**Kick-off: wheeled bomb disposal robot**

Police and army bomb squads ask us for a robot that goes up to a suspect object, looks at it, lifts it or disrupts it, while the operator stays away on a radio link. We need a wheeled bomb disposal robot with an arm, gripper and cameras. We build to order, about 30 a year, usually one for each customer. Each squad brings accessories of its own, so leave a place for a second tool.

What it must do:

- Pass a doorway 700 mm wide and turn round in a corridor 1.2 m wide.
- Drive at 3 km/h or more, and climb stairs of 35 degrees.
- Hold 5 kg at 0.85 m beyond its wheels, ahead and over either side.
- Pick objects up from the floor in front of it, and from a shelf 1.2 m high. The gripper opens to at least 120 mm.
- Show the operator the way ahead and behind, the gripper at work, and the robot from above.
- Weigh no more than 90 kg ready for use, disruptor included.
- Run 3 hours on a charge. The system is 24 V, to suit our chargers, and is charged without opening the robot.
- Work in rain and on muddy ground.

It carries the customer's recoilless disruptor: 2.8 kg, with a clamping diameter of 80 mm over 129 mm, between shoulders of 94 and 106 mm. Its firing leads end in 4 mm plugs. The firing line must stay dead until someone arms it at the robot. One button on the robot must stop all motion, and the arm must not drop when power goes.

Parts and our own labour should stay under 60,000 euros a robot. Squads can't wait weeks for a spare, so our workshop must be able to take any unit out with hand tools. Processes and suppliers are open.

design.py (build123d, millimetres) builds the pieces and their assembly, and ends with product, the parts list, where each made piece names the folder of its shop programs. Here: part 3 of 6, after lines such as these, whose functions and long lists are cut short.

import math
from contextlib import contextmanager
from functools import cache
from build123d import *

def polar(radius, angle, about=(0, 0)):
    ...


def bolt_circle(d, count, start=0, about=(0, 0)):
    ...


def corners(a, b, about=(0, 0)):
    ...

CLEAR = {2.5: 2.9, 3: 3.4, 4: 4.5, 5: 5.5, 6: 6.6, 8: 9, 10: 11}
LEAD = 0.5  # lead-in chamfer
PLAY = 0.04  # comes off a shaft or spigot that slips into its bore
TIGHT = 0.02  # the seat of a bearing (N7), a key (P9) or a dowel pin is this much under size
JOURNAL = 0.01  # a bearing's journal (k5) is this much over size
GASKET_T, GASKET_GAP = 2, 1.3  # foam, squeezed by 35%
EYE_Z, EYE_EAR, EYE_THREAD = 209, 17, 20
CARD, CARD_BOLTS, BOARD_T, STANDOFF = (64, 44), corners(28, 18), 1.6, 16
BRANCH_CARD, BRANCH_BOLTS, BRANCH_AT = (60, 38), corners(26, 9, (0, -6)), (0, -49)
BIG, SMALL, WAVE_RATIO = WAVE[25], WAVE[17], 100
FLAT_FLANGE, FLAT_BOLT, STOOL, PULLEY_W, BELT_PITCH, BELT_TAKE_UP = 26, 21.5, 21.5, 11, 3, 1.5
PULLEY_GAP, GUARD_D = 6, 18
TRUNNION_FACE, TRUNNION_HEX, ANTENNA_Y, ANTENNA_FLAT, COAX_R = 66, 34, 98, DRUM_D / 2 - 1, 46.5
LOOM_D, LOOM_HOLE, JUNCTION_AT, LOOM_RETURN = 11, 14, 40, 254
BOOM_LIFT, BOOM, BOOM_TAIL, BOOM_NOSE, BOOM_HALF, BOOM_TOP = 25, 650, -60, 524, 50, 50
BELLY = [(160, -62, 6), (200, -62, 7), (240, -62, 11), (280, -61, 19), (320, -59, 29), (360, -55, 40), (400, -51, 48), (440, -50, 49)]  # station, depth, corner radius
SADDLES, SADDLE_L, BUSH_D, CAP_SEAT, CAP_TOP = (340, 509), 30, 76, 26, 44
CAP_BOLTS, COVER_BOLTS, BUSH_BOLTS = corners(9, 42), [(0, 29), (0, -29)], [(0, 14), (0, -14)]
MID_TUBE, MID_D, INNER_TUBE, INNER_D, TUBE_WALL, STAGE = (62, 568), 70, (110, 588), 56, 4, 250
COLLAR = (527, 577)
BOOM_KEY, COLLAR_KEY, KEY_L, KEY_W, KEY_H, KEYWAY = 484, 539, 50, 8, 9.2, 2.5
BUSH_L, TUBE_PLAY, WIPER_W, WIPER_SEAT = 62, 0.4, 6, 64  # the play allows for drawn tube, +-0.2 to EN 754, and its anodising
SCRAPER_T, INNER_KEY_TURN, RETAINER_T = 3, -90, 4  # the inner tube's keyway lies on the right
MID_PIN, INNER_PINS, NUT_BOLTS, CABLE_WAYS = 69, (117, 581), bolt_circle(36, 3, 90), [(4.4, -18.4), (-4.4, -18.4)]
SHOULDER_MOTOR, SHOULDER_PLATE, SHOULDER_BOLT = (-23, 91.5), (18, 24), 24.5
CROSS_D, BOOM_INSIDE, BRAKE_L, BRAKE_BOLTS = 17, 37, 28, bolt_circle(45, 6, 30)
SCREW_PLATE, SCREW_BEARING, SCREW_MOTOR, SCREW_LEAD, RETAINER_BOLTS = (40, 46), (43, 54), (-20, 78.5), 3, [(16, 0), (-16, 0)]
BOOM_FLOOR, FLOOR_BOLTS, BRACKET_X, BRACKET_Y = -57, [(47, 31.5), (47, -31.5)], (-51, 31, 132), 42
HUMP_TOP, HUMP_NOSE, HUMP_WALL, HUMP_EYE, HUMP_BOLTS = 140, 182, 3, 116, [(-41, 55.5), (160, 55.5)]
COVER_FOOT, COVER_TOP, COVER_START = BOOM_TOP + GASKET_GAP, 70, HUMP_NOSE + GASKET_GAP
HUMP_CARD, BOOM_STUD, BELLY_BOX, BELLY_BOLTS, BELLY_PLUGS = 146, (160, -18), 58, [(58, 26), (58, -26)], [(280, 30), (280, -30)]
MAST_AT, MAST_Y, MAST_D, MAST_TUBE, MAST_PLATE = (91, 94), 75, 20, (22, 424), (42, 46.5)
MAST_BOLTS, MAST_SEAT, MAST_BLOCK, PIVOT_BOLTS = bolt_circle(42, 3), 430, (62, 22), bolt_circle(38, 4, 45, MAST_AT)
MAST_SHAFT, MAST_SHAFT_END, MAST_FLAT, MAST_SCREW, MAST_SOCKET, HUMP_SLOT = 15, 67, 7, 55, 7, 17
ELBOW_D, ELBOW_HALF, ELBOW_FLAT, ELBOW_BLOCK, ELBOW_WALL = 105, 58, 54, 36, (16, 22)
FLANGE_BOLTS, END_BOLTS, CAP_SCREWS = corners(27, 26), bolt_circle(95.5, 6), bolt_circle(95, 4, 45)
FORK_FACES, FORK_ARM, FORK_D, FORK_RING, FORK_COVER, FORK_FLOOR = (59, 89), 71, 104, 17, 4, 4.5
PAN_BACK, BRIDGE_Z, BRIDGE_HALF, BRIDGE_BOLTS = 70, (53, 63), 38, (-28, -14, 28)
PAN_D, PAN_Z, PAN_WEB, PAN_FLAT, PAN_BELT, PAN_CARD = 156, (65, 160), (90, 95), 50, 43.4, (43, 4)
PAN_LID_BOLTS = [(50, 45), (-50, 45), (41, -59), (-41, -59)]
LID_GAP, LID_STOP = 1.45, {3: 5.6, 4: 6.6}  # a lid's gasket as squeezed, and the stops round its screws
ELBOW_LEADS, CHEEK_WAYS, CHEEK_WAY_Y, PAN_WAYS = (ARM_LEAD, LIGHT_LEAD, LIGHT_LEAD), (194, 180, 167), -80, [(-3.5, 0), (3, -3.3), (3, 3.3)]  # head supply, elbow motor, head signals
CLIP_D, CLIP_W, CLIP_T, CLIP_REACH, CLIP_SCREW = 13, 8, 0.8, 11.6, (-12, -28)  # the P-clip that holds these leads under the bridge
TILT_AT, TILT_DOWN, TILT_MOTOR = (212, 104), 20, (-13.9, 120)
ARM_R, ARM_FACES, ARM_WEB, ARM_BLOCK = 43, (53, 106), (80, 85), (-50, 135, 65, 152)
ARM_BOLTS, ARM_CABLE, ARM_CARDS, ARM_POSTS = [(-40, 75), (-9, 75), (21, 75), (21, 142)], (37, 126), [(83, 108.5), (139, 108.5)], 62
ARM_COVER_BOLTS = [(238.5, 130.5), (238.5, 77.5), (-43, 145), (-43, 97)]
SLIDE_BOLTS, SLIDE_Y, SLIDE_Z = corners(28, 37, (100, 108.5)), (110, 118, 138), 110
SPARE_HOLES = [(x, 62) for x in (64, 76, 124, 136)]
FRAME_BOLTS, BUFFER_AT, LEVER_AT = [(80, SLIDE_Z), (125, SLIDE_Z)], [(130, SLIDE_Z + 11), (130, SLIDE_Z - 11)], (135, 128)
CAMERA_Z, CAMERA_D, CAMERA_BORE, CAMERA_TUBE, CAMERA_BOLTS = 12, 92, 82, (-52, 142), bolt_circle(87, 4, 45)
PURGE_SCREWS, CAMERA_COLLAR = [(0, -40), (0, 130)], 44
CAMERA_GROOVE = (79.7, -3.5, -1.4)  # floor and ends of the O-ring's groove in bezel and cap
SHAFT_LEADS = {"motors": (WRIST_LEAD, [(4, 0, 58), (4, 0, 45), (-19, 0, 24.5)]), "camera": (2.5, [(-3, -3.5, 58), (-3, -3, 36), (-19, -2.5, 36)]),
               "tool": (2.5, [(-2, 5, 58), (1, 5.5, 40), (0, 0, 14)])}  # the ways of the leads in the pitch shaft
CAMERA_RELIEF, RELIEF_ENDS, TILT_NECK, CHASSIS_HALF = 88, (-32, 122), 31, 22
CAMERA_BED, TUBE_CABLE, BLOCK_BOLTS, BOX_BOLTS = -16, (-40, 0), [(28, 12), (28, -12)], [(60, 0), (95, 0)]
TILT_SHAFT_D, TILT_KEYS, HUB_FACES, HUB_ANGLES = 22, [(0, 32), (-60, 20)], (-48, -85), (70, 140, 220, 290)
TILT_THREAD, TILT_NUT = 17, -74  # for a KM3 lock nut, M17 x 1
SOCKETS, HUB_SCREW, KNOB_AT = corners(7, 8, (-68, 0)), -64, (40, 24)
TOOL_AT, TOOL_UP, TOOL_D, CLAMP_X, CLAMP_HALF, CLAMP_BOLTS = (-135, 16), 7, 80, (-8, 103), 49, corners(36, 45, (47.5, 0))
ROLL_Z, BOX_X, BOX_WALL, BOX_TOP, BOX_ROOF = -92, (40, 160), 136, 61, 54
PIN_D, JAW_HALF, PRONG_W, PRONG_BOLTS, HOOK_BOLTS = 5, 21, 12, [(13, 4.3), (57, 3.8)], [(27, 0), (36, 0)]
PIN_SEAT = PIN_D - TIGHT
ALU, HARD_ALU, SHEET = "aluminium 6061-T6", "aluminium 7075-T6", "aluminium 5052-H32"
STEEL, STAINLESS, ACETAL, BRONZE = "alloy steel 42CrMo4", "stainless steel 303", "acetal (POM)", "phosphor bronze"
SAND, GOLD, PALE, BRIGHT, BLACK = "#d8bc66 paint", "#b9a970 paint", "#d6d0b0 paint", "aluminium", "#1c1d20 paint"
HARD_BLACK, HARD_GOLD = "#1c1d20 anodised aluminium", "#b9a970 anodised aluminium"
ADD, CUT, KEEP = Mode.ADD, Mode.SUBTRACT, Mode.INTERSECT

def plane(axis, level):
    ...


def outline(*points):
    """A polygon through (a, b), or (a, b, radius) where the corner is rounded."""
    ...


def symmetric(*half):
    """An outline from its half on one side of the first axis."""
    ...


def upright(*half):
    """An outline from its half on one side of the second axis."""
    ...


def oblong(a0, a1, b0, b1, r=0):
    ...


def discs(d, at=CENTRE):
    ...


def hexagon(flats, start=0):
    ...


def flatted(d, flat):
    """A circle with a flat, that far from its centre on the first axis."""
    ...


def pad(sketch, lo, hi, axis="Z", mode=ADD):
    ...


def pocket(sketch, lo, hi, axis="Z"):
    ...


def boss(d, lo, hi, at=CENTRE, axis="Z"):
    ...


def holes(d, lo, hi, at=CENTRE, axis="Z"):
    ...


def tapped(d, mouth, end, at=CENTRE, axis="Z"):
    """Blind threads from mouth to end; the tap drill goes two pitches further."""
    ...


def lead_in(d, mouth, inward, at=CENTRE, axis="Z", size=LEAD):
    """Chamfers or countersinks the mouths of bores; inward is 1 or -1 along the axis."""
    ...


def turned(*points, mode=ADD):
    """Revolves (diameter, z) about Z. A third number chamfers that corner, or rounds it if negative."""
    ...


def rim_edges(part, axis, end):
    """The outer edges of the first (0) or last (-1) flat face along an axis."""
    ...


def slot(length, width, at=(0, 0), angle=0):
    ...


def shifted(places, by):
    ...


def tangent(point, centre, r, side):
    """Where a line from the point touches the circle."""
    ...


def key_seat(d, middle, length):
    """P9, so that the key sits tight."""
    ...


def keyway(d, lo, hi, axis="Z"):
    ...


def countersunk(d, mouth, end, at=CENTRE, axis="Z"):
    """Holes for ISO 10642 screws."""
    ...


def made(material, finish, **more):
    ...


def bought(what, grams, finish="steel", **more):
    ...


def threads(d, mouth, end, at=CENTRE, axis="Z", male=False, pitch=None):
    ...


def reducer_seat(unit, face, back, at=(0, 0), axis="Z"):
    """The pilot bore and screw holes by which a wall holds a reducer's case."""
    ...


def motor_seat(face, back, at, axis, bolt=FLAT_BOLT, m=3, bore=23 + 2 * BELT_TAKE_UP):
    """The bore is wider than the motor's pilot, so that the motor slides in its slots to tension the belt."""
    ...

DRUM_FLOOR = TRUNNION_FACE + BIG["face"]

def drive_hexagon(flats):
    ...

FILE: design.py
CROSS_KEYS = [(CROSS_D, SHOULDER_PLATE[1] + 1 + PULLEY_W / 2, 12), (CROSS_D, BRAKE_L / 2 - BOOM_INSIDE, 12), (12, 96, 10), (12, -96, 10)]


@made(STEEL, "blackened steel")
def make_cross_shaft():
    """Its two shoulders lie between the wave generators."""
    shoulder = DRUM_FLOOR - 14
    with BuildPart() as part:
        half = [(0, DRUM_FLOOR), (12 - 0.02, DRUM_FLOOR, LEAD), (12 - 0.02, shoulder), (CROSS_D - 0.02, shoulder, LEAD)]
        turned(*half, *[(p[0], -p[1], *p[2:]) for p in half[::-1]])
        for row in CROSS_KEYS:
            key_seat(*row)
    return part.part


SHAFT_BRAKE = "permanent-magnet holding brake 24 V 10 W, 4 N m, shut when dead, with magnetic encoder"


@bought(SHAFT_BRAKE, 260, "blackened steel", threads=threads(3, 0, 8, BRAKE_BOLTS))
def make_shoulder_brake():
    """Holds the boom, and reads its angle, whatever the belt does."""
    with BuildPart() as part:
        turned((26.1, 0), (52, 0, LEAD), (52, BRAKE_L, 1), (26.1, BRAKE_L), (26.1, 22.1), (46, 22.1), (46, 17.9), (26.1, 17.9))
        holes(3, 0, 8, BRAKE_BOLTS)
        pocket(oblong(-4, 4, 10, 16), -26, -21, "Y")  # keyed socket
    return part.part


@bought(SHAFT_BRAKE, 80)
def make_brake_hub():
    with BuildPart() as part:
        turned((CROSS_D, 4, LEAD), (26, 4), (26, 18), (45, 18), (45, 22), (26, 22), (26, BRAKE_L), (CROSS_D, BRAKE_L, LEAD))
        keyway(CROSS_D, 4, BRAKE_L)
    return part.part


@bought("sealed in-line cable junction box", 50, "#b8b4a4 paint")
def make_junction_box():
    """Hangs in the shoulder's cable loop, held by its two glands."""
    with BuildPart() as part:
        pad(oblong(-19, 19, -17, 17, 6), -13, 13, "X")
        chamfer(rim_edges(part, Axis.X, -1), 1.5)
        holes(3.5, 11.5, 13, corners(13, 11), "X")
        pad(hexagon(LOOM_D + 7), 19, 23, "Y")  # the nut of one gland; the other is sunk
        holes(LOOM_D + 0.5, -19, 23, axis="Y")
        holes(LOOM_D + 4, -19, -11, axis="Y")
    return part.part


# ---------------------------------------------------------------- boom
def belly_section(x):
    """A little wider than the boom, so that its flat sides end in a crease."""
    _, depth, radius = min(BELLY, key=lambda row: abs(row[0] - x))
    return upright((BOOM_HALF + 0.6, BOOM_TOP + 10), (BOOM_HALF + 0.6, depth, radius)).moved(plane("X", x).location).face()


BRACKET_BOLTS = [[(x, BRACKET_Y), (x, -BRACKET_Y)] for x in BRACKET_X]
BLOCK_SCREWS = [polar(k, 90 - BOOM_LIFT, MAST_BLOCK) for k in (16, -16)]


@made(ALU, GOLD, threads=threads(6, BOOM_HALF, BOOM_INSIDE, [BOOM_STUD], "Y"))
def make_boom_housing():
    terraces = [(47, -6), (44, -17), (39, -27), (32, -35), (23, -41.5), (13, -45.5)]  # half width and depth of the steps that follow the round belly
    with BuildPart() as part:
        loft([belly_section(x) for x in range(-80, 561, 40)])
        pad(outline((BOOM_TAIL, BOOM_TOP), (BOOM_TAIL, -12, 30), (-30, -52, 40), (38, -64), (BOOM_NOSE, -64), (BOOM_NOSE, BOOM_TOP)), -BOOM_HALF, BOOM_HALF, "Y", KEEP)
        rear, front = SADDLES[0] - SADDLE_L / 2, BOOM_KEY - BUSH_L / 2
        for x0, x1, half, depth in ((-55, 200, BOOM_INSIDE, -10), (-38, 200, BOOM_INSIDE, -32), (-32, 200, BOOM_INSIDE, -38), (32, 250, BOOM_INSIDE, BOOM_FLOOR), (38, 125, 47, -56), (169, 250, 47, -53), (138, 250, 47, -9), (-43, 23, 47, 27)):
            pocket(oblong(x0, x1, -half, half, 10.5), depth, BOOM_TOP)
        for x1, half, depth in ((rear, 47, -33), (rear, 44, -43), (290, 39, -55), (rear, 39, -49), (rear, 30, -55)):  # each ends where the belly still leaves a wall of 2.5
            pocket(oblong(200, x1, -half, half, 10.5), depth, BOOM_TOP)
        for half, depth in terraces:
            pocket(oblong(rear + SADDLE_L, front, -half, half, 10.5), depth, BOOM_TOP)
        pocket(oblong(200, BOOM_NOSE, -47, 47), 0, BOOM_TOP)
        for x, start in zip(SADDLES, (rear, front)):
            pocket(slot(2 * BUSH_D, BUSH_D, (0, BUSH_D / 2), 90), start - 11, x + SADDLE_L / 2 + 11, "X")
            tapped(4, 0, -10.5, shifted(CAP_BOLTS, (x, 0)))
        pocket(key_window(BOOM_KEY), KEYWAY - 0.1 - KEY_H - MID_D / 2, 0)
        pocket(drive_hexagon(TRUNNION_HEX), -BOOM_HALF, BOOM_HALF, "Y")
        countersunk(3, -BOOM_HALF, -BOOM_INSIDE, BRAKE_BOLTS, "Y")
        tapped(4, BOOM_TOP, BOOM_TOP - 9, [p for pair in BRACKET_BOLTS for p in pair])
        holes(6, BOOM_INSIDE, BOOM_HALF, [BOOM_STUD], "Y")
        holes(3, BOOM_INSIDE, BOOM_HALF, BLOCK_SCREWS, "Y")
        holes(4, -64, -50, BELLY_BOLTS + BELLY_PLUGS)
        pocket(oblong(BELLY_BOX - 4, BELLY_BOX + 15, -19, 19, 6.5), -64, BOOM_FLOOR)
        holes(CLEAR[4], -64, BOOM_FLOOR, FLOOR_BOLTS)
        lead_in(CLEAR[4], BELLY[0][1] - LEAD, 1, FLOOR_BOLTS, size=2.73)  # their heads lie flush under the connector box
    return part.part


@made(STAINLESS, "stainless steel", threads=threads(6, -2, -9, male=True))
def make_boom_stud():
    with BuildPart() as part:
        turned((0, -9), (6, -9, 0.7), (6, -2), (4.6, -2), (4.6, 0), (12, 0, 0.3), (12, 5), (20, 5), (20, 9, 1), (0, 9))
        holes(6.5, 6, 9)
    return part.part


@made(ALU, BRIGHT)
def make_mast_block():
    with BuildPart() as part:
        pad(oblong(-26, 26, -9, 9, 2), 0, 5)
        chamfer(rim_edges(part, Axis.Z, -1), 1)
        countersunk(3, 5, 0, [(16, 0), (-16, 0)])
    return part.part


BOX_ENTRY, BOX_DEPTH = (-12, -9.5), 20
LOOM_END = [(x, BOX_ENTRY[0], BELLY[0][1] + BOX_ENTRY[1]) for x in (LOOM_RETURN, BELLY_BOX + 15)]


@made(ALU, PALE)
def make_connector_box():
    """Covers the cable's entry under the boom."""
    with BuildPart() as part:
        pad(oblong(-20, 20, -33, 33, 4), -BOX_DEPTH, 0)
        chamfer(rim_edges(part, Axis.Z, 0), 1)
        pocket(oblong(-17, 16, -21, 21, 5.2), 2.5 - BOX_DEPTH, 0)
        holes(CLEAR[4], -BOX_DEPTH, 0, shifted(BELLY_BOLTS, (-BELLY_BOX, 0)))
        holes(LOOM_HOLE, 10, 20, [BOX_ENTRY], "X")
        holes(2, -BOX_DEPTH, 0, [(-15, 0)])  # drain at the boom's lowest point
    return part.part


def key_window(x, stroke=0):
    return slot(KEY_L + stroke + 0.1, KEY_W + 0.1, (x, 0))


def bush(d, outside, length, keyed):
    half = length / 2
    with BuildPart() as part:
        turned((outside, half, LEAD), (d + TUBE_PLAY, half, LEAD), (d + TUBE_PLAY, -half, LEAD), (outside, -half, LEAD))
        if keyed:
            pocket(key_window(0).moved(Rot(Z=90)), -outside, 0, "Y")
        else:
            holes(3.1, 20, outside, [p[::-1] for p in BUSH_BOLTS], "Y")
    return part.part


@made(ACETAL, "white plastic")
def make_boom_bush():
    return bush(MID_D, BUSH_D, SADDLE_L, False)


@made(ACETAL, "white plastic")
def make_nose_bush():
    return bush(MID_D, BUSH_D, BUSH_L, True)


@made(ALU, HARD_GOLD)
def make_bush_cap():
    """Meets the boom's saddle on the tube's axis, so that bush, scraper and wiper are seated all round. The front one is bedded in sealant."""
    with BuildPart() as part:
        pad(oblong(-46.9, 46.9, 0, CAP_TOP), -SADDLE_L / 2, SADDLE_L / 2, "X")
        holes(BUSH_D, -SADDLE_L / 2, SADDLE_L / 2, axis="X")
        holes(CLEAR[4], 0, CAP_TOP, CAP_BOLTS)
        holes(7.5, CAP_SEAT, CAP_TOP, CAP_BOLTS)
        tapped(4, CAP_TOP, CAP_TOP - 9, COVER_BOLTS)
        holes(3, 30, CAP_TOP, BUSH_BOLTS)
    return part.part


@made(BRONZE, "bronze")
def make_boom_key():
    """Runs, greased, in a tube's closed keyway: it stops the tube turning, and ends its outward stroke. 42 N m presses its flank with 18 MPa."""
    with BuildPart() as part:
        pad(slot(KEY_L, KEY_W), -KEY_H, 0)
    return part.part


def scraper(d, outside):
    """Lies behind a wiper. Its tongue fills the tube's keyway, which the wiper's round lip can't."""
    with BuildPart() as part:
        boss(outside + 0.3, 0, SCRAPER_T)
        holes(d - 0.4, 0, SCRAPER_T)
        pad(oblong(-KEY_W / 2 - 0.25, KEY_W / 2 + 0.25, -d / 2 - 1, KEYWAY + 0.2 - d / 2), 0, SCRAPER_T)
    return part.part


@made("rubber NBR", "black rubber")
def make_boom_scraper():
    return scraper(MID_D, BUSH_D)


@made("rubber NBR", "black rubber")
def make_collar_scraper():
    return scraper(INNER_D, WIPER_SEAT)


def boom_tube(d, ends, key, mouth, pins, turn=0, window=None):
    """The keyway runs on to just behind the wiper's lip at the mouth, so that the scraper's tongue never leaves it."""
    run_on = mouth - 1.1 - key - KEY_L / 2
    with BuildPart() as part:
        boss(d, *ends, axis="X")
        holes(d - 2 * TUBE_WALL, *ends, axis="X")
        extrude(key_window(key + (run_on - STAGE) / 2, STAGE + run_on).moved(Rot(X=turn) * Pos(Z=KEYWAY - d / 2)), -d, mode=CUT)
        if window:
            extrude(key_window(window).moved(Rot(X=INNER_KEY_TURN)), -d, mode=CUT)
        holes(PIN_SEAT, -d, d, [(x, 0) for x in pins], "Y")
    return part.part


@made(ALU, HARD_GOLD)
def make_middle_tube():
    return boom_tube(MID_D, MID_TUBE, BOOM_KEY, BOOM_NOSE, [MID_PIN], window=COLLAR_KEY)


@made(ALU, HARD_GOLD)
def make_inner_tube():
    return boom_tube(INNER_D, INNER_TUBE, COLLAR_KEY, COLLAR[1], INNER_PINS, INNER_KEY_TURN)


MID_BORE, INNER_BORE, GLUE_GAP = MID_D - 2 * TUBE_WALL, INNER_D - 2 * TUBE_WALL, 0.3


def pin_holes(d, station):
    for side in (1, -1):
        holes(PIN_D, 0, side * d / 2, [(0, station)], "X")


@made(ALU, GOLD)
def make_tube_collar():
    """Keeps the inner tube's key in its window, and holds scraper and wiper."""
    with BuildPart() as part:
        turned((MID_D + GLUE_GAP, COLLAR[0], LEAD), (82, COLLAR[0], 1), (82, COLLAR[1], 2), (WIPER_SEAT, COLLAR[1], LEAD), (WIPER_SEAT, MID_TUBE[1]), (MID_D + GLUE_GAP, MID_TUBE[1]))
    return part.part


@made(ACETAL, "white plastic")
def make_tube_bush():
    return bush(INNER_D, MID_BORE - 0.25, 2 * (MID_TUBE[1] - COLLAR_KEY), True)


@made(ALU, BRIGHT)
def make_middle_plug():
    start = MID_TUBE[0]
    with BuildPart() as part:
        turned((22.1, start - 4), (MID_D - 1, start - 4, LEAD), (MID_D - 1, start), (MID_BORE - GLUE_GAP, start), (MID_BORE - GLUE_GAP, start + 14, 1), (22.1, start + 14, LEAD))
        holes(CLEAR[4], start - 4, start + 14, NUT_BOLTS)
        holes(7.5, start - 4, start + 1, NUT_BOLTS)
        holes(7.5, start - 4, start + 14, CABLE_WAYS)
        pin_holes(MID_D, MID_PIN)
    return part.part


@made(ACETAL, "white plastic")
def make_inner_piston():
    """Its skirt meets the middle plug at the end of the inward stroke."""
    start, skirt = INNER_TUBE[0], MID_TUBE[0] + 14
    with BuildPart() as part:
        turned((28.1, start - 12, LEAD), (53, start - 12), (53, skirt, LEAD), (MID_BORE - TUBE_PLAY, skirt, 1), (MID_BORE - TUBE_PLAY, start, 1), (INNER_BORE - GLUE_GAP, start), (INNER_BORE - GLUE_GAP, start + 14, 1), (28.1, start + 14))
        holes(CLEAR[4], start - 12, start + 14, NUT_BOLTS)
        holes(7.5, start - 12, start + 14, CABLE_WAYS)
        pin_holes(INNER_D, INNER_PINS[0])
    return part.part


@made(ALU, GOLD)
def make_tube_flange():
    end, face = INNER_TUBE[1], BOOM - ELBOW_FLAT
    with BuildPart() as part:
        turned((41, end - 30, 1), (INNER_BORE - GLUE_GAP, end - 30, 1), (INNER_BORE - GLUE_GAP, end), (86, end, LEAD), (86, face), (41, face, 1))
        pad(oblong(-50, 50, -ELBOW_BLOCK, ELBOW_BLOCK), end - 30, face, mode=KEEP)
        holes(CLEAR[5], end, face, FLANGE_BOLTS)
        holes(PIN_D, -30, 30, [(0, INNER_PINS[1])], "X")
    return part.part


LEAD_SCREW = "two-stage telescopic lead screw Tr12 x 3 and Tr20 x 3, with flanged nuts"
SCREW_KEY = (32.5, 8)


@bought(LEAD_SCREW, 250, threads=threads(8, 21, 27, male=True))
def make_lead_screw():
    with BuildPart() as part:
        turned((0, 21), (8, 21), (8, SCREW_BEARING[1]), (12, SCREW_BEARING[1]), (12, 370, 1), (0, 370))
        boss(8 + JOURNAL / 2, *SCREW_BEARING)
        key_seat(8, *SCREW_KEY)
    return part.part


@bought(LEAD_SCREW, 90, "bronze", threads=threads(4, 76, 86, NUT_BOLTS))
def make_first_nut():
    with BuildPart() as part:
        turned((12.1, 58), (22, 58, LEAD), (22, 76), (44, 76), (44, 86), (20.1, 86), (20.1, 79.9), (12.1, 79.9))
        pocket(oblong(-22, 22, -22, -14.5), 76, 86)
        holes(4, 76, 86, NUT_BOLTS)
    return part.part


@bought(LEAD_SCREW, 330)
def make_hollow_screw():
    with BuildPart() as part:
        turned((12.1, 80), (20, 80), (20, 380, 1), (12.1, 380))
    return part.part


@bought(LEAD_SCREW, 100, "bronze", threads=threads(4, 98, 89, NUT_BOLTS))
def make_second_nut():
    with BuildPart() as part:
        turned((20.1, 89), (44, 89), (44, 98), (28, 98), (28, 118, LEAD), (20.1, 118))
        pocket(oblong(-22, 22, -22, -14.5), 89, 98)
        holes(4, 89, 98, NUT_BOLTS)
    return part.part


@made(ALU, BRIGHT)
def make_screw_bulkhead():
    back, front = SCREW_PLATE
    top = SCREW_MOTOR[1] + FLAT_FLANGE
    with BuildPart() as part:
        pad(outline((-22, 14), (22, 14), (30, BOOM_TOP, 3.5), (46.5, BOOM_TOP), (46.5, BOOM_TOP + 9), (8, BOOM_TOP + 9, 6), (8, top, 4), (-46.5, top, 4), (-46.5, BOOM_TOP), (-30, BOOM_TOP, 3.5)), back, front, "X")
        for side in (1, -1):
            pad(oblong(side * 37.5, side * 46.5, BOOM_TOP, BOOM_TOP + 9), BRACKET_X[1] - 5, back, "X")
        pad(upright((22, 14), (36, -12, 8), (36, BOOM_FLOOR), (27, BOOM_FLOOR), (27, -14.5, 10.5)), back, SCREW_BEARING[1], "X")  # the head's leads turn in this arch
        tapped(4, BOOM_FLOOR, BOOM_FLOOR + 9, FLOOR_BOLTS)
        holes(18, back, front, axis="X")
        holes(22 - TIGHT, *SCREW_BEARING, axis="X")
        lead_in(22 - TIGHT, SCREW_BEARING[1], -1, axis="X")
        holes(4, back, SCREW_BEARING[1], RETAINER_BOLTS, "X")
        motor_seat(front, back, SCREW_MOTOR, "X")
        holes(CLEAR[4], BOOM_TOP, BOOM_TOP + 9, BRACKET_BOLTS[1])
        tapped(3, front, back - 1, corners(FLAT_BOLT, FLAT_BOLT, SCREW_MOTOR)[3:], "X")  # this one ends in a foot
    return part.part


@made(STAINLESS, "stainless steel")
def make_bearing_retainer():
    """Also ends the middle tube's inward stroke."""
    with BuildPart() as part:
        pad(slot(44, 28), 0, RETAINER_T)
        holes(18, 0, RETAINER_T)
        countersunk(4, RETAINER_T, 0, RETAINER_BOLTS)
    return part.part


@bought("steel spacer 8 x 12 x 5", 2)
def make_screw_spacer():
    with BuildPart() as part:
        turned((8.1, 0), (12, 0), (12, 5), (8.1, 5))
    return part.part


@made(ALU, BRIGHT)
def make_shoulder_bracket():
    x, z = SHOULDER_MOTOR
    with BuildPart() as part:
        pad(oblong(-56, -36, -46.5, 46.5), BOOM_TOP, BOOM_TOP + 9)
        pad(outline((-56, BOOM_TOP), (x + 30, BOOM_TOP), (x + 30, z + 30, 5), (-56, z + 30, 5)), *SHOULDER_PLATE, "Y")
        motor_seat(*SHOULDER_PLATE, SHOULDER_MOTOR, "Y", SHOULDER_BOLT, 4)
        holes(CLEAR[4], BOOM_TOP, BOOM_TOP + 9, BRACKET_BOLTS[0])
        for side in (1, -1):
            tapped(3, side * 46.5, side * 38.5, HUMP_BOLTS[:1], "Y")
    return part.part


@made(HARD_ALU, SAND)
def make_mast_bracket():
    x, z = MAST_AT
    with BuildPart() as part:
        pad(oblong(x + 26.5, 170, -46.5, 46.5), BOOM_TOP, BOOM_TOP + 9)
        pad(outline((x - 27, BOOM_TOP), (124.5, BOOM_TOP), (124.5, z + 26), (x - 27, z + 26, 5)), *MAST_PLATE, "Y")
        pad(outline((x + 26.5, BOOM_TOP), (129, BOOM_TOP), (129, BOOM_TOP + 9), (124.5, BOOM_TOP + 9, 3.5), (124.5, z + 26), (x + 26.5, z + 26)), 33, MAST_PLATE[1], "Y")
        pad(oblong(x - HUMP_SLOT / 2 + 0.3, x + HUMP_SLOT / 2 - 0.3, COVER_FOOT, z - 11.7), MAST_PLATE[1], BOOM_HALF, "Y")  # fills the cover's slot
        motor_seat(*MAST_PLATE, MAST_AT, "Y", bore=22)
        holes(3, *MAST_PLATE, PIVOT_BOLTS, "Y")
        holes(CLEAR[4], BOOM_TOP, BOOM_TOP + 9, BRACKET_BOLTS[2])
        holes(3, BOOM_TOP, BOOM_TOP + 9, shifted([p[::-1] for p in CARD_BOLTS], (HUMP_CARD, 0)))
        for side in (1, -1):
            tapped(3, side * 46.5, side * 38.5, HUMP_BOLTS[1:], "Y")
    return part.part


def hump_section(x, inset, top=HUMP_TOP, radius=24):
    return upright((BOOM_HALF - inset, COVER_FOOT - inset), (BOOM_HALF - inset, top - inset, radius - inset)).moved(plane("X", x).location).face()


@made("PA12", SAND)
def make_hump_cover():
    with BuildPart() as part:
        for inset, mode in ((0, ADD), (HUMP_WALL, CUT)):
            loft([hump_section(BOOM_TAIL + inset, inset, HUMP_TOP - 4, 20), hump_section(120, inset, HUMP_TOP + 2), hump_section(HUMP_NOSE - inset, inset, radius=36)], ruled=True, mode=mode)
            if not inset:
                fillet([e for end in (0, -1) for e in rim_edges(part, Axis.X, end) if e.center().Z > COVER_FOOT + 1], 5)
        holes(EYE_THREAD + 0.5, HUMP_NOSE - HUMP_WALL, HUMP_NOSE, [(0, HUMP_EYE)], "X")
        for side in (1, -1):
            boss(8, side * (MAST_PLATE[1] + 0.1), side * (BOOM_HALF - 1), HUMP_BOLTS, "Y")
        holes(CLEAR[3], -BOOM_HALF, BOOM_HALF, HUMP_BOLTS, "Y")
        pad(slot(60, 18, polar(54, 270 - BOOM_LIFT, MAST_AT), 90 - BOOM_LIFT) & oblong(0, HUMP_NOSE, COVER_FOOT, HUMP_TOP), BOOM_HALF - 1, BOOM_HALF + 4, "Y")  # a rib from the mast's foot to its block
        boss(8, MAST_PLATE[1] + 0.1, BOOM_HALF + 1, PIVOT_BOLTS, "Y")
        holes(CLEAR[3], MAST_PLATE[1], BOOM_HALF + 1, PIVOT_BOLTS, "Y")
        pocket(slot(100 + HUMP_SLOT, HUMP_SLOT, (MAST_AT[0], MAST_AT[1] - 50), 90), 40, BOOM_HALF + 4, "Y")  # passes the mast's shaft as the cover is lowered
    return part.part


def cover_section(inset=0):
    return upright((BOOM_HALF - inset, COVER_FOOT), (BOOM_HALF - 2 - inset, COVER_TOP - inset, 14 - inset))


@made("PA12", SAND)
def make_boom_cover():
    bolts = [p for x in SADDLES for p in shifted(COVER_BOLTS, (x, 0))]
    with BuildPart() as part:
        pad(cover_section(), COVER_START, BOOM_NOSE, "X")
        fillet([e for end in (0, -1) for e in rim_edges(part, Axis.X, end) if e.center().Z > COVER_FOOT + 1], 5)
        pocket(cover_section(2.5), COVER_START + 3.5, BOOM_NOSE - 3.5, "X")
        pad(oblong(-46.7, 46.7, CAP_TOP, COVER_FOOT + 1), BOOM_NOSE - 2.2, BOOM_NOSE, "X")  # closes the gap over the front cap
        boss(13, CAP_TOP, COVER_TOP - 1, bolts)
        holes(CLEAR[4], CAP_TOP, COVER_TOP, bolts)
        holes(8, CAP_TOP + 5, COVER_TOP, bolts)
    return part.part


@made("foam", "black rubber")
def make_boom_gasket():
    """Lies under both covers, with a bar under the joint between them."""
    with BuildPart() as part:
        pad(symmetric((BOOM_TAIL, BOOM_HALF, 5), (BOOM_NOSE, BOOM_HALF)), 0, GASKET_T)
        for x0, x1 in ((BOOM_TAIL + 3.5, HUMP_NOSE - 6), (COVER_START + 6, BOOM_NOSE)):
            pocket(oblong(x0, x1, -46.8, 46.8), 0, GASKET_T)
    return part.part


# ---------------------------------------------------------------- mast; Z counts up from its pivot
@made(ALU, BLACK)
def make_mast_foot():
    bend, face, top = 16, BOOM_HALF + 0.6, 78
    with BuildPart() as part:
        with BuildLine(Plane.YZ, mode=Mode.PRIVATE) as path:
            FilletPolyline((face, 0), (MAST_Y, 0), (MAST_Y, top), radius=bend)
        sweep(discs(24).moved(plane("Y", face).location), path.wire())
        holes(MAST_D + 0.1, MAST_TUBE[0], top, [(0, MAST_Y)])
        holes(MAST_SHAFT, face, MAST_SHAFT_END + 1, axis="Y")
        holes(4, -14, 0, [(MAST_SCREW, 0)], "X")
        holes(9, face, MAST_Y - 1, axis="Y")  # the camera's lead
        holes(9, 1, top, [(0, MAST_Y)])
    return part.part


@made(ALU, BLACK)
def make_mast_tube():
    with BuildPart() as part:
        boss(MAST_D, *MAST_TUBE)
        holes(MAST_D - 3, *MAST_TUBE)
    return part.part


@made(ALU, BLACK)
def make_mast_flange():
    with BuildPart() as part:
        turned((MAST_D + 0.1, -20, LEAD), (33, -20, 2), (33, -9), (52, -9), (63, -3), (63, 0, 1), (12, 0), (12, MAST_TUBE[1] - MAST_SEAT), (MAST_D + 0.1, MAST_TUBE[1] - MAST_SEAT))
        countersunk(3, -9, 0, MAST_BOLTS)
    return part.part


MAST_CAMERA = "miniature pan and tilt camera 12 V 6 W, with servo motors, slip ring and a socket underneath"


@bought(MAST_CAMERA, 60, "black plastic", threads=threads(3, 0, 8, MAST_BOLTS))
def make_mast_camera_base():
    with BuildPart() as part:
        turned((0, 0), (57, 0), (57, 12), (20.1, 12), (20.1, 3), (0, 3))
        holes(3, 0, 8, MAST_BOLTS)
        holes(5, 26, 30, [(0, 6)], "X")  # breather
        boss(9, -MAST_SOCKET, 0)  # keyed socket, which hangs in the flange's bore; the lead is plugged in before the base is screwed down
        pocket(flatted(7, 2.8), -MAST_SOCKET, -1)
    return part.part


@bought(MAST_CAMERA, 130, "black plastic")
def make_mast_camera_head():
    centre = 54
    with BuildPart() as part:
        turned((0, 3.1), (20, 3.1), (20, 12.1), (57, 12.1), (57, centre + 28, -28), (0, centre + 28))
        pocket(oblong(-13, 13, 21, 25, 1.5), -30, 30, "X")
        pocket(oblong(-17, 17, 30, 80, 8), 21, 30, "X")
        boss(14, 15, 23.5, corners(8, 8, (0, centre - 1)), "X")
        holes(10, 22, 24, corners(8, 8, (0, centre - 1)), "X")
    return part.part


# ---------------------------------------------------------------- elbow
ELBOW_END = 6 - ELBOW_HALF


@made(ALU, GOLD)
def make_elbow_housing():
    back, face = ELBOW_WALL
    corner = (-ELBOW_FLAT, ELBOW_BLOCK)
    with BuildPart() as part:
        boss(ELBOW_D, ELBOW_END, ELBOW_HALF, axis="Y")
        pad(symmetric(corner, tangent(corner, (0, 0), ELBOW_D / 2, -1)), ELBOW_END, ELBOW_HALF, "Y")
        holes(97, face, ELBOW_HALF, axis="Y")
        holes(100 - TIGHT, ELBOW_HALF - 10, ELBOW_HALF, axis="Y")
        lead_in(100 - TIGHT, ELBOW_HALF, -1, axis="Y")
        pocket(with_bosses(flatted(ELBOW_D - 5, 44).moved(Rot(Z=180)), 7.5, END_BOLTS[:3] + END_BOLTS[4:], 8.5), ELBOW_END, back, "Y")
        holes(BIG["pilot"], face - 3.2, face, axis="Y")
        holes(CLEAR[5], back, face, BIG["case_bolts"], "Y")
        holes(22, back, face, axis="Y")
        holes(3, back, face, corners(FLAT_BOLT, FLAT_BOLT), "Y")
        tapped(3, ELBOW_END, ELBOW_END + 8, END_BOLTS, "Y")
        tapped(5, -ELBOW_FLAT, 9 - ELBOW_FLAT, FLANGE_BOLTS, "X")
        holes(24, -ELBOW_FLAT, -35, [(-8, 0)], "X")  # cable way
    return part.part


@made(ALU, GOLD)
def make_elbow_end_plate():
    with BuildPart() as part:
        turned((83, -3), (88 - PLAY, -3, LEAD), (88 - PLAY, 0), (ELBOW_D, 0), (ELBOW_D, 6, LEAD), (49, 6), (49, 8), (45 + JOURNAL, 8), (45 + JOURNAL, 15, LEAD), (39, 15, 1), (39, 3, 1), (83, 3))
        countersunk(3, 6, 0, END_BOLTS)
    return part.part


FORK_BOLTS = [(x - PAN_BACK, sum(BRIDGE_Z) / 2) for x in BRIDGE_BOLTS]


def cap_room():
    return with_bosses(discs(FORK_D - 4), 7, CAP_SCREWS, 6.5)


def cheek_way(angle):
    """A place on the right cheek's rim; its Z points out."""
    x, z = polar(FORK_D / 2, angle)
    return Plane((x, CHEEK_WAY_Y, z), (0, 1, 0), (x, 0, z)).location


def elbow_cheek(side):
    inside, outside = (side * y for y in FORK_FACES)
    heel, toe = (-PAN_BACK - BRIDGE_HALF, BRIDGE_Z[0] - 3), (BRIDGE_HALF - PAN_BACK, BRIDGE_Z[1])
    with BuildPart() as part:
        boss(FORK_D, inside, outside, axis="Y")
        pad(outline((*heel, 4), (heel[0], toe[1], 2), (*toe, 4), tangent(toe, (0, 0), FORK_D / 2, -1), (0, 0), tangent(heel, (0, 0), FORK_D / 2, 1)), inside, side * FORK_ARM, "Y")
        pocket(cap_room(), inside + side * FORK_FLOOR, outside, "Y")
        pocket(outline((-99, 48, 6.5), (-38, 48, 6.5), (-54, 20, 20), (-56, -12, 6.5)), inside, inside + side * 9, "Y")
        tapped(3, outside, outside - side * 10, CAP_SCREWS, "Y")
        holes(CLEAR[5], inside, side * FORK_ARM, FORK_BOLTS, "Y")
        if side > 0:  # the journal of the elbow's left bearing
            boss(85, ELBOW_HALF, inside, axis="Y")
            boss(80 + JOURNAL, ELBOW_HALF - 10, ELBOW_HALF, axis="Y")
            chamfer(rim_edges(part, Axis.Y, 0), LEAD)
            holes(74, ELBOW_HALF - 10, inside - 2, axis="Y")
            holes(BIG["out"], inside - 2, inside, axis="Y")
            holes(CLEAR[6], inside, outside, BIG["out_bolts"], "Y")
            holes(30, inside, outside, axis="Y")
        else:
            boss(66, inside, inside - 10, axis="Y")
            holes(58 - TIGHT, inside, inside - 8, axis="Y")
            lead_in(58 - TIGHT, inside, -1, axis="Y")
            holes(54, inside, outside, axis="Y")
            for d, angle in zip(ELBOW_LEADS, CHEEK_WAYS):  # for the leads' grommets
                extrude(discs(d + 3).moved(cheek_way(angle)), 4, both=True, mode=CUT)
    return part.part


@made(ALU, GOLD)
def make_left_elbow_cheek():
    return elbow_cheek(1)


@made(ALU, GOLD)
def make_right_elbow_cheek():
    return elbow_cheek(-1)


@made(ALU, GOLD)
def make_elbow_ring():
    with BuildPart() as part:
        turned((0, 0), (FORK_D, 0, LEAD), (FORK_D, FORK_RING, 0.3), (0, FORK_RING))
        pocket(cap_room(), 0, FORK_RING)
        holes(CLEAR[3], 0, FORK_RING, CAP_SCREWS)
    return part.part

@made(ALU, GOLD)
def make_elbow_cover():
    with BuildPart() as part:
        turned((0, 2.4), (86, 2.4), (86, 0), (FORK_D, 0, 0.3), (FORK_D, FORK_COVER, 0.8), (0, FORK_COVER))
        countersunk(3, FORK_COVER, 0, CAP_SCREWS)
    return part.part


@made(ALU, GOLD)
def make_elbow_bridge():
    low, top = BRIDGE_Z
    with BuildPart() as part:
        pad(oblong(-BRIDGE_HALF, BRIDGE_HALF, -FORK_FACES[0], FORK_FACES[0]), low, top)
        boss(SMALL["out"] + 5, top, top + 2)
        holes(SMALL["out"], top, top + 2)
        lead_in(SMALL["out"], top + 2, -1)
        holes(GUARD_D - 1, low, top)  # wider than the guard's bore, so that the leads bear on plastic only
        holes(GUARD_D, top - 5, top)
        lead_in(GUARD_D - 1, low, 1, size=4)
        countersunk(4, low, top, SMALL["out_bolts"])
        tapped(3, low, low + 6, [CLIP_SCREW])
        for side in (1, -1):
            tapped(5, side * FORK_FACES[0], side * (FORK_FACES[0] - 10), shifted(FORK_BOLTS, (PAN_BACK, 0)), "Y")
            pocket(oblong(-32, 32, side * 32, side * 46, 6.5), low, top - 3)
    return part.part


@made(ACETAL, "white plastic")
def make_cable_guard():
    """Turns with a reducer's output, and keeps the leads off its spinning wave generator."""
    end = SMALL["face"] + SMALL["wall"] + PULLEY_GAP + PULLEY_W
    with BuildPart() as part:
        turned((GUARD_D - 2, -5), (GUARD_D + 0.05, -5, 0.3), (GUARD_D + 0.05, end), (GUARD_D - 2, end, LEAD))
    return part.part


# ---------------------------------------------------------------- head
def pan_outline(inset=0, flat=PAN_FLAT):
    return flatted(PAN_D - 2 * inset, flat).moved(Rot(Z=90))


def with_bosses(room, d, at, radius):
    """A pocket's outline that leaves screw bosses standing on its wall, and that a cutter of that radius can follow."""
    with BuildSketch() as sketch:
        add(room)
        offset(amount=-radius, kind=Kind.INTERSECTION)
        add(discs(d + 2 * radius, at), mode=CUT)
        offset(amount=radius)
    return sketch.sketch


@made(ALU, "#b4ae88 paint")
def make_pan_housing():
    with BuildPart() as part:
        pad(pan_outline(), PAN_Z[0], PAN_Z[1] - LID_GAP)
        pocket(with_bosses(pan_outline(2, PAN_FLAT - 4), 8, PAN_LID_BOLTS + shifted([(0, PAN_FLAT - 4)], (ARM_BOLTS[3][0], 0)), 8.5), PAN_WEB[1], PAN_Z[1])
        pocket(with_bosses(pan_outline(2, PAN_FLAT - 8), 8, PAN_LID_BOLTS[:2], 8.5), PAN_Z[0], PAN_WEB[0])
        boss(LID_STOP[3], PAN_Z[1] - LID_GAP, PAN_Z[1], PAN_LID_BOLTS)  # the lid squeezes its gasket down to these
        reducer_seat(SMALL, *PAN_WEB)
        holes(3, *PAN_WEB, corners(FLAT_BOLT, FLAT_BOLT, (-PAN_BELT, 0)) + shifted([p[::-1] for p in CARD_BOLTS], PAN_CARD) + shifted(BRANCH_BOLTS, BRANCH_AT))
        tapped(3, PAN_Z[1], PAN_Z[1] - 8, PAN_LID_BOLTS)
        holes(51, PAN_FLAT - 12, PAN_FLAT, [TILT_MOTOR], "Y")
        holes(17, PAN_FLAT - 12, PAN_FLAT, [ARM_CABLE], "Y")
        holes(5, PAN_FLAT - 12, PAN_FLAT, ARM_BOLTS, "Y")
    return part.part


@made("foam", "black rubber")
def make_pan_gasket():
    with BuildPart() as part:
        pad(pan_outline(), 0, GASKET_T)
        pocket(with_bosses(pan_outline(4, PAN_FLAT - 4), 11, PAN_LID_BOLTS, 4), 0, GASKET_T)
        holes(LID_STOP[3] + 0.2, 0, GASKET_T, PAN_LID_BOLTS)
    return part.part


@made(ALU, PALE)
def make_pan_lid():
    with BuildPart() as part:
        pad(pan_outline(), 0, 3)
        chamfer(rim_edges(part, Axis.Z, -1), 0.8)
        pocket(with_bosses(pan_outline(5, PAN_FLAT - 5), 13, PAN_LID_BOLTS, 8.5), 0, 1.4)
        countersunk(3, 3, 0, PAN_LID_BOLTS)
    return part.part


def arm_outline(inset=0):
    x0, x1, z0, z1 = ARM_BLOCK
    (x, z), r = TILT_AT, ARM_R - inset
    return outline((x0 + inset, z0 + inset, 10 - inset), (x1 + inset / 4, z0 + inset, 20), (x1 + 12 + inset / 4, z - r, 20), (x + r, z - r, r - 0.5), (x + r, z + r, r - 0.5),
                   (x1 + 12 - inset / 4, z + r, 20), (x1 - inset / 4, z1 - inset, 20), (x0 + inset, z1 - inset, 10 - inset))


@made(ALU, "#c4ba8a paint")
def make_head_arm():
    inside, outside = ARM_FACES
    x0, x1, z0, z1 = ARM_BLOCK
    nose, bay = TILT_AT[0] + ARM_R, arm_outline(4) & oblong(29, 169, 0, 2 * z1)
    with BuildPart() as part:
        pad(arm_outline(), PAN_FLAT, outside - LID_GAP, "Y")
        pocket(oblong(x1 - 4, 2 * nose, 0, 2 * z1), PAN_FLAT, inside, "Y")
        pocket(with_bosses(arm_outline(4), 7, ARM_COVER_BOLTS + SLIDE_BOLTS, 5.5), ARM_WEB[1], outside, "Y")  # belt case
        for m, at in ((3, ARM_COVER_BOLTS), (4, SLIDE_BOLTS)):
            boss(LID_STOP[m], outside - LID_GAP, outside, at, "Y")  # the cover squeezes its gasket down to these
        pocket(with_bosses(bay, 7, SLIDE_BOLTS, 8.5), ARM_POSTS, ARM_WEB[1], "Y")  # two driver boards lie here
        posts = [p for at in ARM_CARDS for p in shifted([q[::-1] for q in CARD_BOLTS], at)]
        pocket(with_bosses(bay, 7, SLIDE_BOLTS + posts, 8.5), inside + 2, ARM_POSTS, "Y")
        tapped(3, ARM_POSTS, ARM_POSTS - 5.5, posts, "Y")
        holes(SMALL["d"] + 0.6, inside, ARM_WEB[0], [TILT_AT], "Y")
        pocket(with_bosses(oblong(x0 + 3, 26, z0 + 3, z1 - 3), 11, ARM_BOLTS, 5.5), PAN_FLAT, ARM_WEB[0], "Y")  # the motor lies here
        reducer_seat(SMALL, *ARM_WEB, TILT_AT, "Y")
        motor_seat(*ARM_WEB, TILT_MOTOR, "Y")
        holes(CLEAR[5], PAN_FLAT, ARM_WEB[1], ARM_BOLTS, "Y")
        holes(17, PAN_FLAT, ARM_POSTS, [ARM_CABLE], "Y")
        tapped(3, outside, outside - 8, ARM_COVER_BOLTS, "Y")
        tapped(4, outside, outside - 10, SLIDE_BOLTS, "Y")
    return part.part


@made("foam", "black rubber")
def make_arm_gasket():
    with BuildPart() as part:
        pad(arm_outline(1), 0, GASKET_T)
        pocket(with_bosses(arm_outline(4.5), 11, ARM_COVER_BOLTS + SLIDE_BOLTS, 4), 0, GASKET_T)
        for m, at in ((3, ARM_COVER_BOLTS), (4, SLIDE_BOLTS)):
            holes(LID_STOP[m] + 0.2, 0, GASKET_T, at)
    return part.part


@made(ALU, PALE)
def make_arm_cover():
    with BuildPart() as part:
        pad(arm_outline(1), ARM_FACES[1], SLIDE_Y[0], "Y")
        chamfer(rim_edges(part, Axis.Y, -1), 0.8)
        pocket(oblong(-36, 233, 77, 140, 10.5), ARM_FACES[1], ARM_FACES[1] + 2.5, "Y")
        countersunk(3, SLIDE_Y[0], ARM_FACES[1], ARM_COVER_BOLTS, "Y")
        holes(CLEAR[4], ARM_FACES[1], SLIDE_Y[0], SLIDE_BOLTS, "Y")
    return part.part


@made(ALU, BRIGHT)
def make_accessory_plate():
    with BuildPart() as part:
        pad(oblong(58, 145, 57, 158, 3), *SLIDE_Y[:2], "Y")
        chamfer(rim_edges(part, Axis.Y, -1), 1)
        countersunk(4, SLIDE_Y[1], SLIDE_Y[0], SLIDE_BOLTS, "Y")
        holes(5, *SLIDE_Y[:2], FRAME_BOLTS, "Y")
        holes(CLEAR[3], *SLIDE_Y[:2], SPARE_HOLES, "Y")
        holes(6.5, SLIDE_Y[1] - 3, SLIDE_Y[1], SPARE_HOLES, "Y")
        for lo, hi in ((79, SLIDE_Z - 7), (SLIDE_Z + 7, 138)):
            pocket(oblong(62, 141, lo, hi, 8.5), SLIDE_Y[0], SLIDE_Y[1] - 2.5, "Y")
    return part.part


FRAME_X, FRAME_HALF, FRAME_BACK = (4, 160), 31, 16


@made(ALU, BRIGHT)
def make_accessory_frame():
    """An open slide for a second tool, with two buffers at its closed end."""
    base, face = SLIDE_Y[1:]
    with BuildPart() as part:
        pad(oblong(*FRAME_X, SLIDE_Z - FRAME_HALF, SLIDE_Z + FRAME_HALF, 2), base, face, "Y")
        chamfer(rim_edges(part, Axis.Y, -1), 1)
        pocket(oblong(FRAME_BACK, FRAME_X[1] + 10, SLIDE_Z - 23, SLIDE_Z + 23, 3.2), base + 4, face, "Y")
        for x0, x1 in ((24, 68), (92, 113), (137, 152)):
            pocket(oblong(x0, x1, SLIDE_Z - 19, SLIDE_Z + 19, 3.2), base, face, "Y")
        countersunk(5, base + 4, base, FRAME_BOLTS, "Y")
        holes(4, FRAME_X[0], FRAME_BACK, BUFFER_AT, "X")
        holes(6, SLIDE_Z + 23, SLIDE_Z + FRAME_HALF, [LEVER_AT])
        holes(4.8, SLIDE_Z - FRAME_HALF, SLIDE_Z - 23, [LEVER_AT])
    return part.part


@bought("miniature shock absorber 15 x 60 with an M4 stud", 25, "blackened steel", threads=threads(4, 0, -10, male=True))
def make_buffer():
    with BuildPart() as part:
        turned((0, -10), (4, -10), (4, 0), (15, 0), (15, 34, 1), (7, 34), (7, 46), (15, 46), (15, 60, -6), (0, 60))
    return part.part


@bought("clamp lever M6 x 10, with a locking pin 58 long", 32, "black plastic", threads=threads(6, 0, -10, male=True))
def make_clamp_lever():
    with BuildPart() as part:
        turned((0, -68), (4.6, -68, LEAD), (4.6, -10), (6, -10), (6, 0), (11, 0), (14, 28, -2), (0, 28))
        pad(outline((0, 18), (42, 22, 2), (42, 27, 2), (0, 27)), -4, 4, "Y")
    return part.part


# ---------------------------------------------------------------- camera and tool mount
@made(HARD_ALU, BRIGHT, threads=threads(TILT_THREAD, TILT_NUT, TILT_NUT - 5.5, male=True, pitch=1))
def make_pitch_shaft():
    """Its nut clamps tool hub and camera chassis against its shoulder."""
    face, flange, end, rim = ARM_FACES[0], -HUB_FACES[0], TILT_NUT - 5.5, SMALL["out"] + 6
    with BuildPart() as part:
        turned((11, end, LEAD), (TILT_THREAD, end, 0.7), (TILT_THREAD, TILT_NUT), (15.5, TILT_NUT), (15.5, TILT_NUT + 2), (TILT_SHAFT_D - 0.02, TILT_NUT + 2, LEAD), (TILT_SHAFT_D - 0.02, CHASSIS_HALF),
               (TILT_NECK, CHASSIS_HALF, LEAD), (TILT_NECK, flange), (rim, flange, LEAD), (rim, face + 2), (SMALL["out"], face + 2, 0.3), (SMALL["out"], face), (GUARD_D, face, LEAD), (GUARD_D, CHASSIS_HALF + 3),
               (11, CHASSIS_HALF - 2))
        countersunk(4, flange, face, SMALL["out_bolts"])
        for middle, length in TILT_KEYS:
            key_seat(TILT_SHAFT_D, middle, length)
        pocket(slot(17, 10.5, (0, 31.5), 90), -TILT_NECK / 2, 0, "X")  # the leads leave here
    return part.part


@bought("two-part polyurethane potting resin", 5, "black plastic", material="resin")
def make_shaft_potting():
    """Poured round the leads, it shuts the pitch shaft's slot and both ways along its bore."""
    with BuildPart() as part:
        pad(slot(17, 10.5, (0, 31.5), 90), -TILT_NECK / 2 + 2, 0, "X")
        turned((0, 17), (11, 17), (11, CHASSIS_HALF - 2), (GUARD_D, CHASSIS_HALF + 3), (GUARD_D, 43), (0, 43))
        for d, way in SHAFT_LEADS.values():
            with BuildLine(mode=Mode.PRIVATE) as path:
                FilletPolyline(*way, radius=BEND * d)
            sweep(discs(d).moved(Plane(way[0], z_dir=Vector(way[1]) - Vector(way[0])).location), path.wire(), mode=CUT)
    return part.part


def camera_tube(relieved):
    (rear, front), (start, end) = CAMERA_TUBE, RELIEF_ENDS
    relief = [(CAMERA_BORE, end), (CAMERA_RELIEF, end), (CAMERA_RELIEF, start), (CAMERA_BORE, start)]
    with BuildPart() as part:
        turned((CAMERA_BORE, rear, LEAD), (CAMERA_D, rear, 0.3), (CAMERA_D, front, 0.3), (CAMERA_BORE, front, LEAD), *relief * relieved)
        for mouth, way in zip(CAMERA_TUBE, (1, -1)):
            tapped(2.5, mouth, mouth + way * 7, CAMERA_BOLTS)
        holes(TILT_NECK + 0.5, -CAMERA_D, CAMERA_D, [(-CAMERA_Z, 0)], "X")
        holes(CLEAR[5], -CAMERA_D, 0, [p[::-1] for p in BOX_BOLTS], "Y")
        holes(9, -CAMERA_D, 0, [TUBE_CABLE[::-1]], "Y")
        holes(3, 0, CAMERA_D, PURGE_SCREWS, "Y")  # dry gas is blown through these
        lead_in(3, CAMERA_D / 2, -1, PURGE_SCREWS, "Y", 1.86)
    return part.part


@made(ALU, "#e2dfc8 paint")
def make_camera_tube():
    return camera_tube(True)


@made(ALU, BRIGHT)
def make_camera_collar():
    """Bonded to the tube's side; its O-ring seals the pitch shaft's way through."""
    face = -HUB_FACES[0] - 0.1
    with BuildPart() as part:
        turned((TILT_NECK + 0.2, 28), (CAMERA_COLLAR, 28), (CAMERA_COLLAR, face, LEAD), (TILT_NECK + 4, face), (TILT_NECK + 4, face - 1.1), (TILT_NECK + 0.2, face - 1.1))
        holes(CAMERA_D, -CAMERA_COLLAR, CAMERA_COLLAR, [(CAMERA_Z, 0)], "X")
    return part.part


@made(ALU, BRIGHT)
def make_camera_chassis():
    """Keyed to the pitch shaft; it carries the tube, the zoom block and, below them, the gripper."""
    with BuildPart() as part:
        pad(outline((-16, -40), (-16, 16, 12), (20, 16, 12), (20, CAMERA_BED), (104, CAMERA_BED), (104, -40)), -CHASSIS_HALF, CHASSIS_HALF, "Y")
        pad(discs(CAMERA_RELIEF, [(0, CAMERA_Z)]), -16, 104, "X", KEEP)
        for side in (1, -1):
            pocket(oblong(34, 120, side * 8, side * 40), -40, CAMERA_BED)
        holes(11, -CHASSIS_HALF, CHASSIS_HALF, [(-7, -19), (11, -19)], "Y")
        holes(TILT_SHAFT_D, -CHASSIS_HALF, CHASSIS_HALF, axis="Y")
        lead_in(TILT_SHAFT_D, CHASSIS_HALF, -1, axis="Y")
        keyway(TILT_SHAFT_D, -CHASSIS_HALF, CHASSIS_HALF, "Y")
        holes(5, -40, CAMERA_BED, BOX_BOLTS)
        tapped(3, CAMERA_BED, CAMERA_BED - 7, BLOCK_BOLTS)
    return part.part


@bought("zoom camera block 30x, 12 V 5 W", 260, "black plastic")
def make_zoom_block():
    with BuildPart() as part:
        pad(oblong(24, 112, -18, 18, 2), CAMERA_BED, CAMERA_BED + 2)
        pad(oblong(-24, 24, CAMERA_BED + 2, CAMERA_Z + 26, 5), 34, 102, "X")
        boss(42, 102, 134, [(0, CAMERA_Z)], "X")
        lead_in(24, 134, -1, [(0, CAMERA_Z)], "X", 6)
        holes(CLEAR[3], CAMERA_BED, CAMERA_BED + 2, BLOCK_BOLTS)
    return part.part


def camera_spigot():
    """From the inside of bezel or cap round to its shoulder."""
    d, (floor, lo, hi) = CAMERA_BORE - PLAY, CAMERA_GROOVE
    return [(76, -5, LEAD), (d, -5, LEAD), (d, lo), (floor, lo), (floor, hi), (d, hi), (d, 0)]


@made(ALU, "#e2dfc8 paint")
def make_camera_bezel():
    with BuildPart() as part:
        turned(*camera_spigot(), (95, 0, LEAD), (95, 7, 1), (81, 7), (79, 10), (70, 10, 1), (70, 7), (76, 7))
        holes(CLEAR[2.5], 0, 7, CAMERA_BOLTS)
    return part.part


@bought("coated glass window 76 x 3", 34, "#27483f glass", material="glass")
def make_camera_window():
    with BuildPart() as part:
        boss(75.8, 0, 3)
    return part.part


@bought("LED ring lamp 12 V 4 W, 76 mm", 20, "#1d3a30 plastic")
def make_lamp_ring():
    with BuildPart() as part:
        turned((46, 0), (75.8, 0), (75.8, 2), (46, 2))
        boss(4.5, 2, 6, bolt_circle(61, 24))
    return part.part


@made(ALU, "#e2dfc8 paint")
def make_camera_cap():
    with BuildPart() as part:
        turned(*camera_spigot(), (CAMERA_D + 1, 0, 0.3), (CAMERA_D + 1, 11, LEAD), (0, 11), (0, 9.3), (76, 9.3))
        holes(CLEAR[2.5], 0, 11, CAMERA_BOLTS)
    return part.part


SOCKET_FACE, TOOL_BOLT_R = 23, 21


@made(ALU, "#2a3040 paint")
def make_tool_hub():
    near, far = HUB_FACES
    with BuildPart() as part:
        turned((33, far, LEAD), (56, far, LEAD), (56, near, 4), (TILT_NECK, near), (TILT_NECK, -CHASSIS_HALF, LEAD), (TILT_SHAFT_D, -CHASSIS_HALF, LEAD), (TILT_SHAFT_D, TILT_NUT), (33, TILT_NUT))
        keyway(TILT_SHAFT_D, TILT_NUT, -CHASSIS_HALF)
        pocket(oblong(-20, 20, far, near), SOCKET_FACE - 1, 30, "X")
        holes(7, SOCKET_FACE - 6, SOCKET_FACE, [p[::-1] for p in SOCKETS], "X")
        holes(5.5, far, SOCKETS[0][0], [(16, 8), (16, -8)])  # the leads of both rows of sockets
        holes(9, far, near - 6, [polar(TOOL_BOLT_R + 0.5, a) for a in (105, 180)])
        tapped(5, far, far + 9, TOOL_BOLTS)
        holes(9, -28, -26, [(0, HUB_SCREW)], "Y")
        holes(4, -28, 0, [(0, HUB_SCREW)], "Y")
    return part.part


TOOL_BOLTS = [polar(TOOL_BOLT_R, a) for a in HUB_ANGLES]


@made("stainless steel 304", "stainless steel")
def make_socket_plate():
    with BuildPart() as part:
        pad(oblong(-83, -53, -16, 16, 3), -1, 0)
        holes(7.3, -1, 0, SOCKETS)
    return part.part


def tool_socket():
    with BuildPart() as part:
        turned((0, -5), (7.08, -5, 0.3), (7.08, 0), (12, 0), (12, 5, 1), (4, 5), (4, -3), (0, -3))
    return part.part


@bought("ribbed press-in 4 mm socket, red", 3, "red plastic")
def make_red_socket():
    return tool_socket()


@bought("ribbed press-in 4 mm socket, black", 3, "black plastic")
def make_black_socket():
    return tool_socket()


SADDLE_BOLTS = [polar(TOOL_BOLT_R, a - TOOL_UP, (0, -TOOL_AT[1])) for a in HUB_ANGLES]
SADDLE_BACK = HUB_FACES[1] - TOOL_AT[0]


@made(ALU, BLACK)
def make_tool_saddle():
    with BuildPart() as part:
        pad(symmetric((0.5, CLAMP_HALF), (SADDLE_BACK - 5, CLAMP_HALF), (SADDLE_BACK, CLAMP_HALF - 5)), CLAMP_X[0] - 18, CLAMP_X[1], "X")
        pocket(oblong(40, CLAMP_X[1], -60, 60), SADDLE_BACK - 6, SADDLE_BACK, "Y")
        holes(TOOL_D, CLAMP_X[0] - 18, CLAMP_X[1], axis="X")
        for side in (1, -1):
            pocket(oblong(48, 88, side * 36, side * 60, 5.5), 26, SADDLE_BACK, "Y")
        pocket(oblong(CLAMP_X[0] - 14.5, 36, -41.5, 41.5, 5.5), 0, SADDLE_BACK - 4.5, "Y")
        pocket(oblong(44, CLAMP_X[1] - 5, -33.5, 33.5, 5.5), 0, SADDLE_BACK - 8.5, "Y")
        for x0, x1, depth in ((CLAMP_X[0] - 14.5, 36, SADDLE_BACK - 6), (44, CLAMP_X[1] - 5, 23.5)):
            pocket(with_bosses(oblong(x0, x1, 2.5 - CLAMP_HALF, CLAMP_HALF - 2.5), 7, CLAMP_BOLTS, 5.5), 0, depth, "Y")
        holes(CLEAR[5], 0, SADDLE_BACK, SADDLE_BOLTS, "Y")
        tapped(4, 0.5, 10.5, CLAMP_BOLTS, "Y")
        tapped(4, CLAMP_HALF, CLAMP_HALF - 7.5, [KNOB_AT])
        pocket(slot(34, 5, (14, 37)), SADDLE_BACK - 6, SADDLE_BACK, "Y")
    return part.part


@bought("flat aluminium knurled screw M4 x 6, head 30", 12, "aluminium", threads=threads(4, 0, -6, male=True))
def make_saddle_knob():
    with BuildPart() as part:
        turned((0, -6), (4, -6), (4, 0), (12, 0), (12, 2), (30, 2, LEAD), (30, 7, 1), (0, 7))
    return part.part


@made(ALU, BLACK)
def make_tool_strap():
    with BuildPart() as part:
        pad(symmetric((-0.5, CLAMP_HALF), (-16, CLAMP_HALF, 1), (-16, 41), (-19, 41), (-44, 17)), *CLAMP_X, "X")
        holes(TOOL_D, *CLAMP_X, axis="X")
        pocket(with_bosses(oblong(CLAMP_X[0] + 5, CLAMP_X[1] - 5, 2.5 - CLAMP_HALF, CLAMP_HALF - 2.5), 13, CLAMP_BOLTS, 5.5), -13, 0, "Y")
        holes(CLEAR[4], -16, 0, CLAMP_BOLTS, "Y")
    return part.part


@bought("certified recoilless water-jet disruptor, drawn as an inert envelope", 2800, "stainless steel")
def make_disruptor():
    with BuildPart() as part:
        turned((0, -72), (94, -72, -14), (94, CLAMP_X[0] - 18.2), (TOOL_D, CLAMP_X[0] - 18.2), (TOOL_D, CLAMP_X[1] + 0.2), (106, CLAMP_X[1] + 0.2, 1), (106, 124, 3), (64, 124), (64, 142, 2), (56, 146),
               (55, 200, 1.5), (48, 200), (48, 215), (44, 335, 2), (30, 335), (30, 285), (0, 285))
        pocket(oblong(-12, 12, 312, 322), 21, 30, "Y")  # spanner flat
    return part.part


# ---------------------------------------------------------------- wrist and gripper; Z counts from the roll axis
def box_outline():
    return upright((36, BOX_TOP), (44, BOX_TOP - 8), (44, -41, 40))
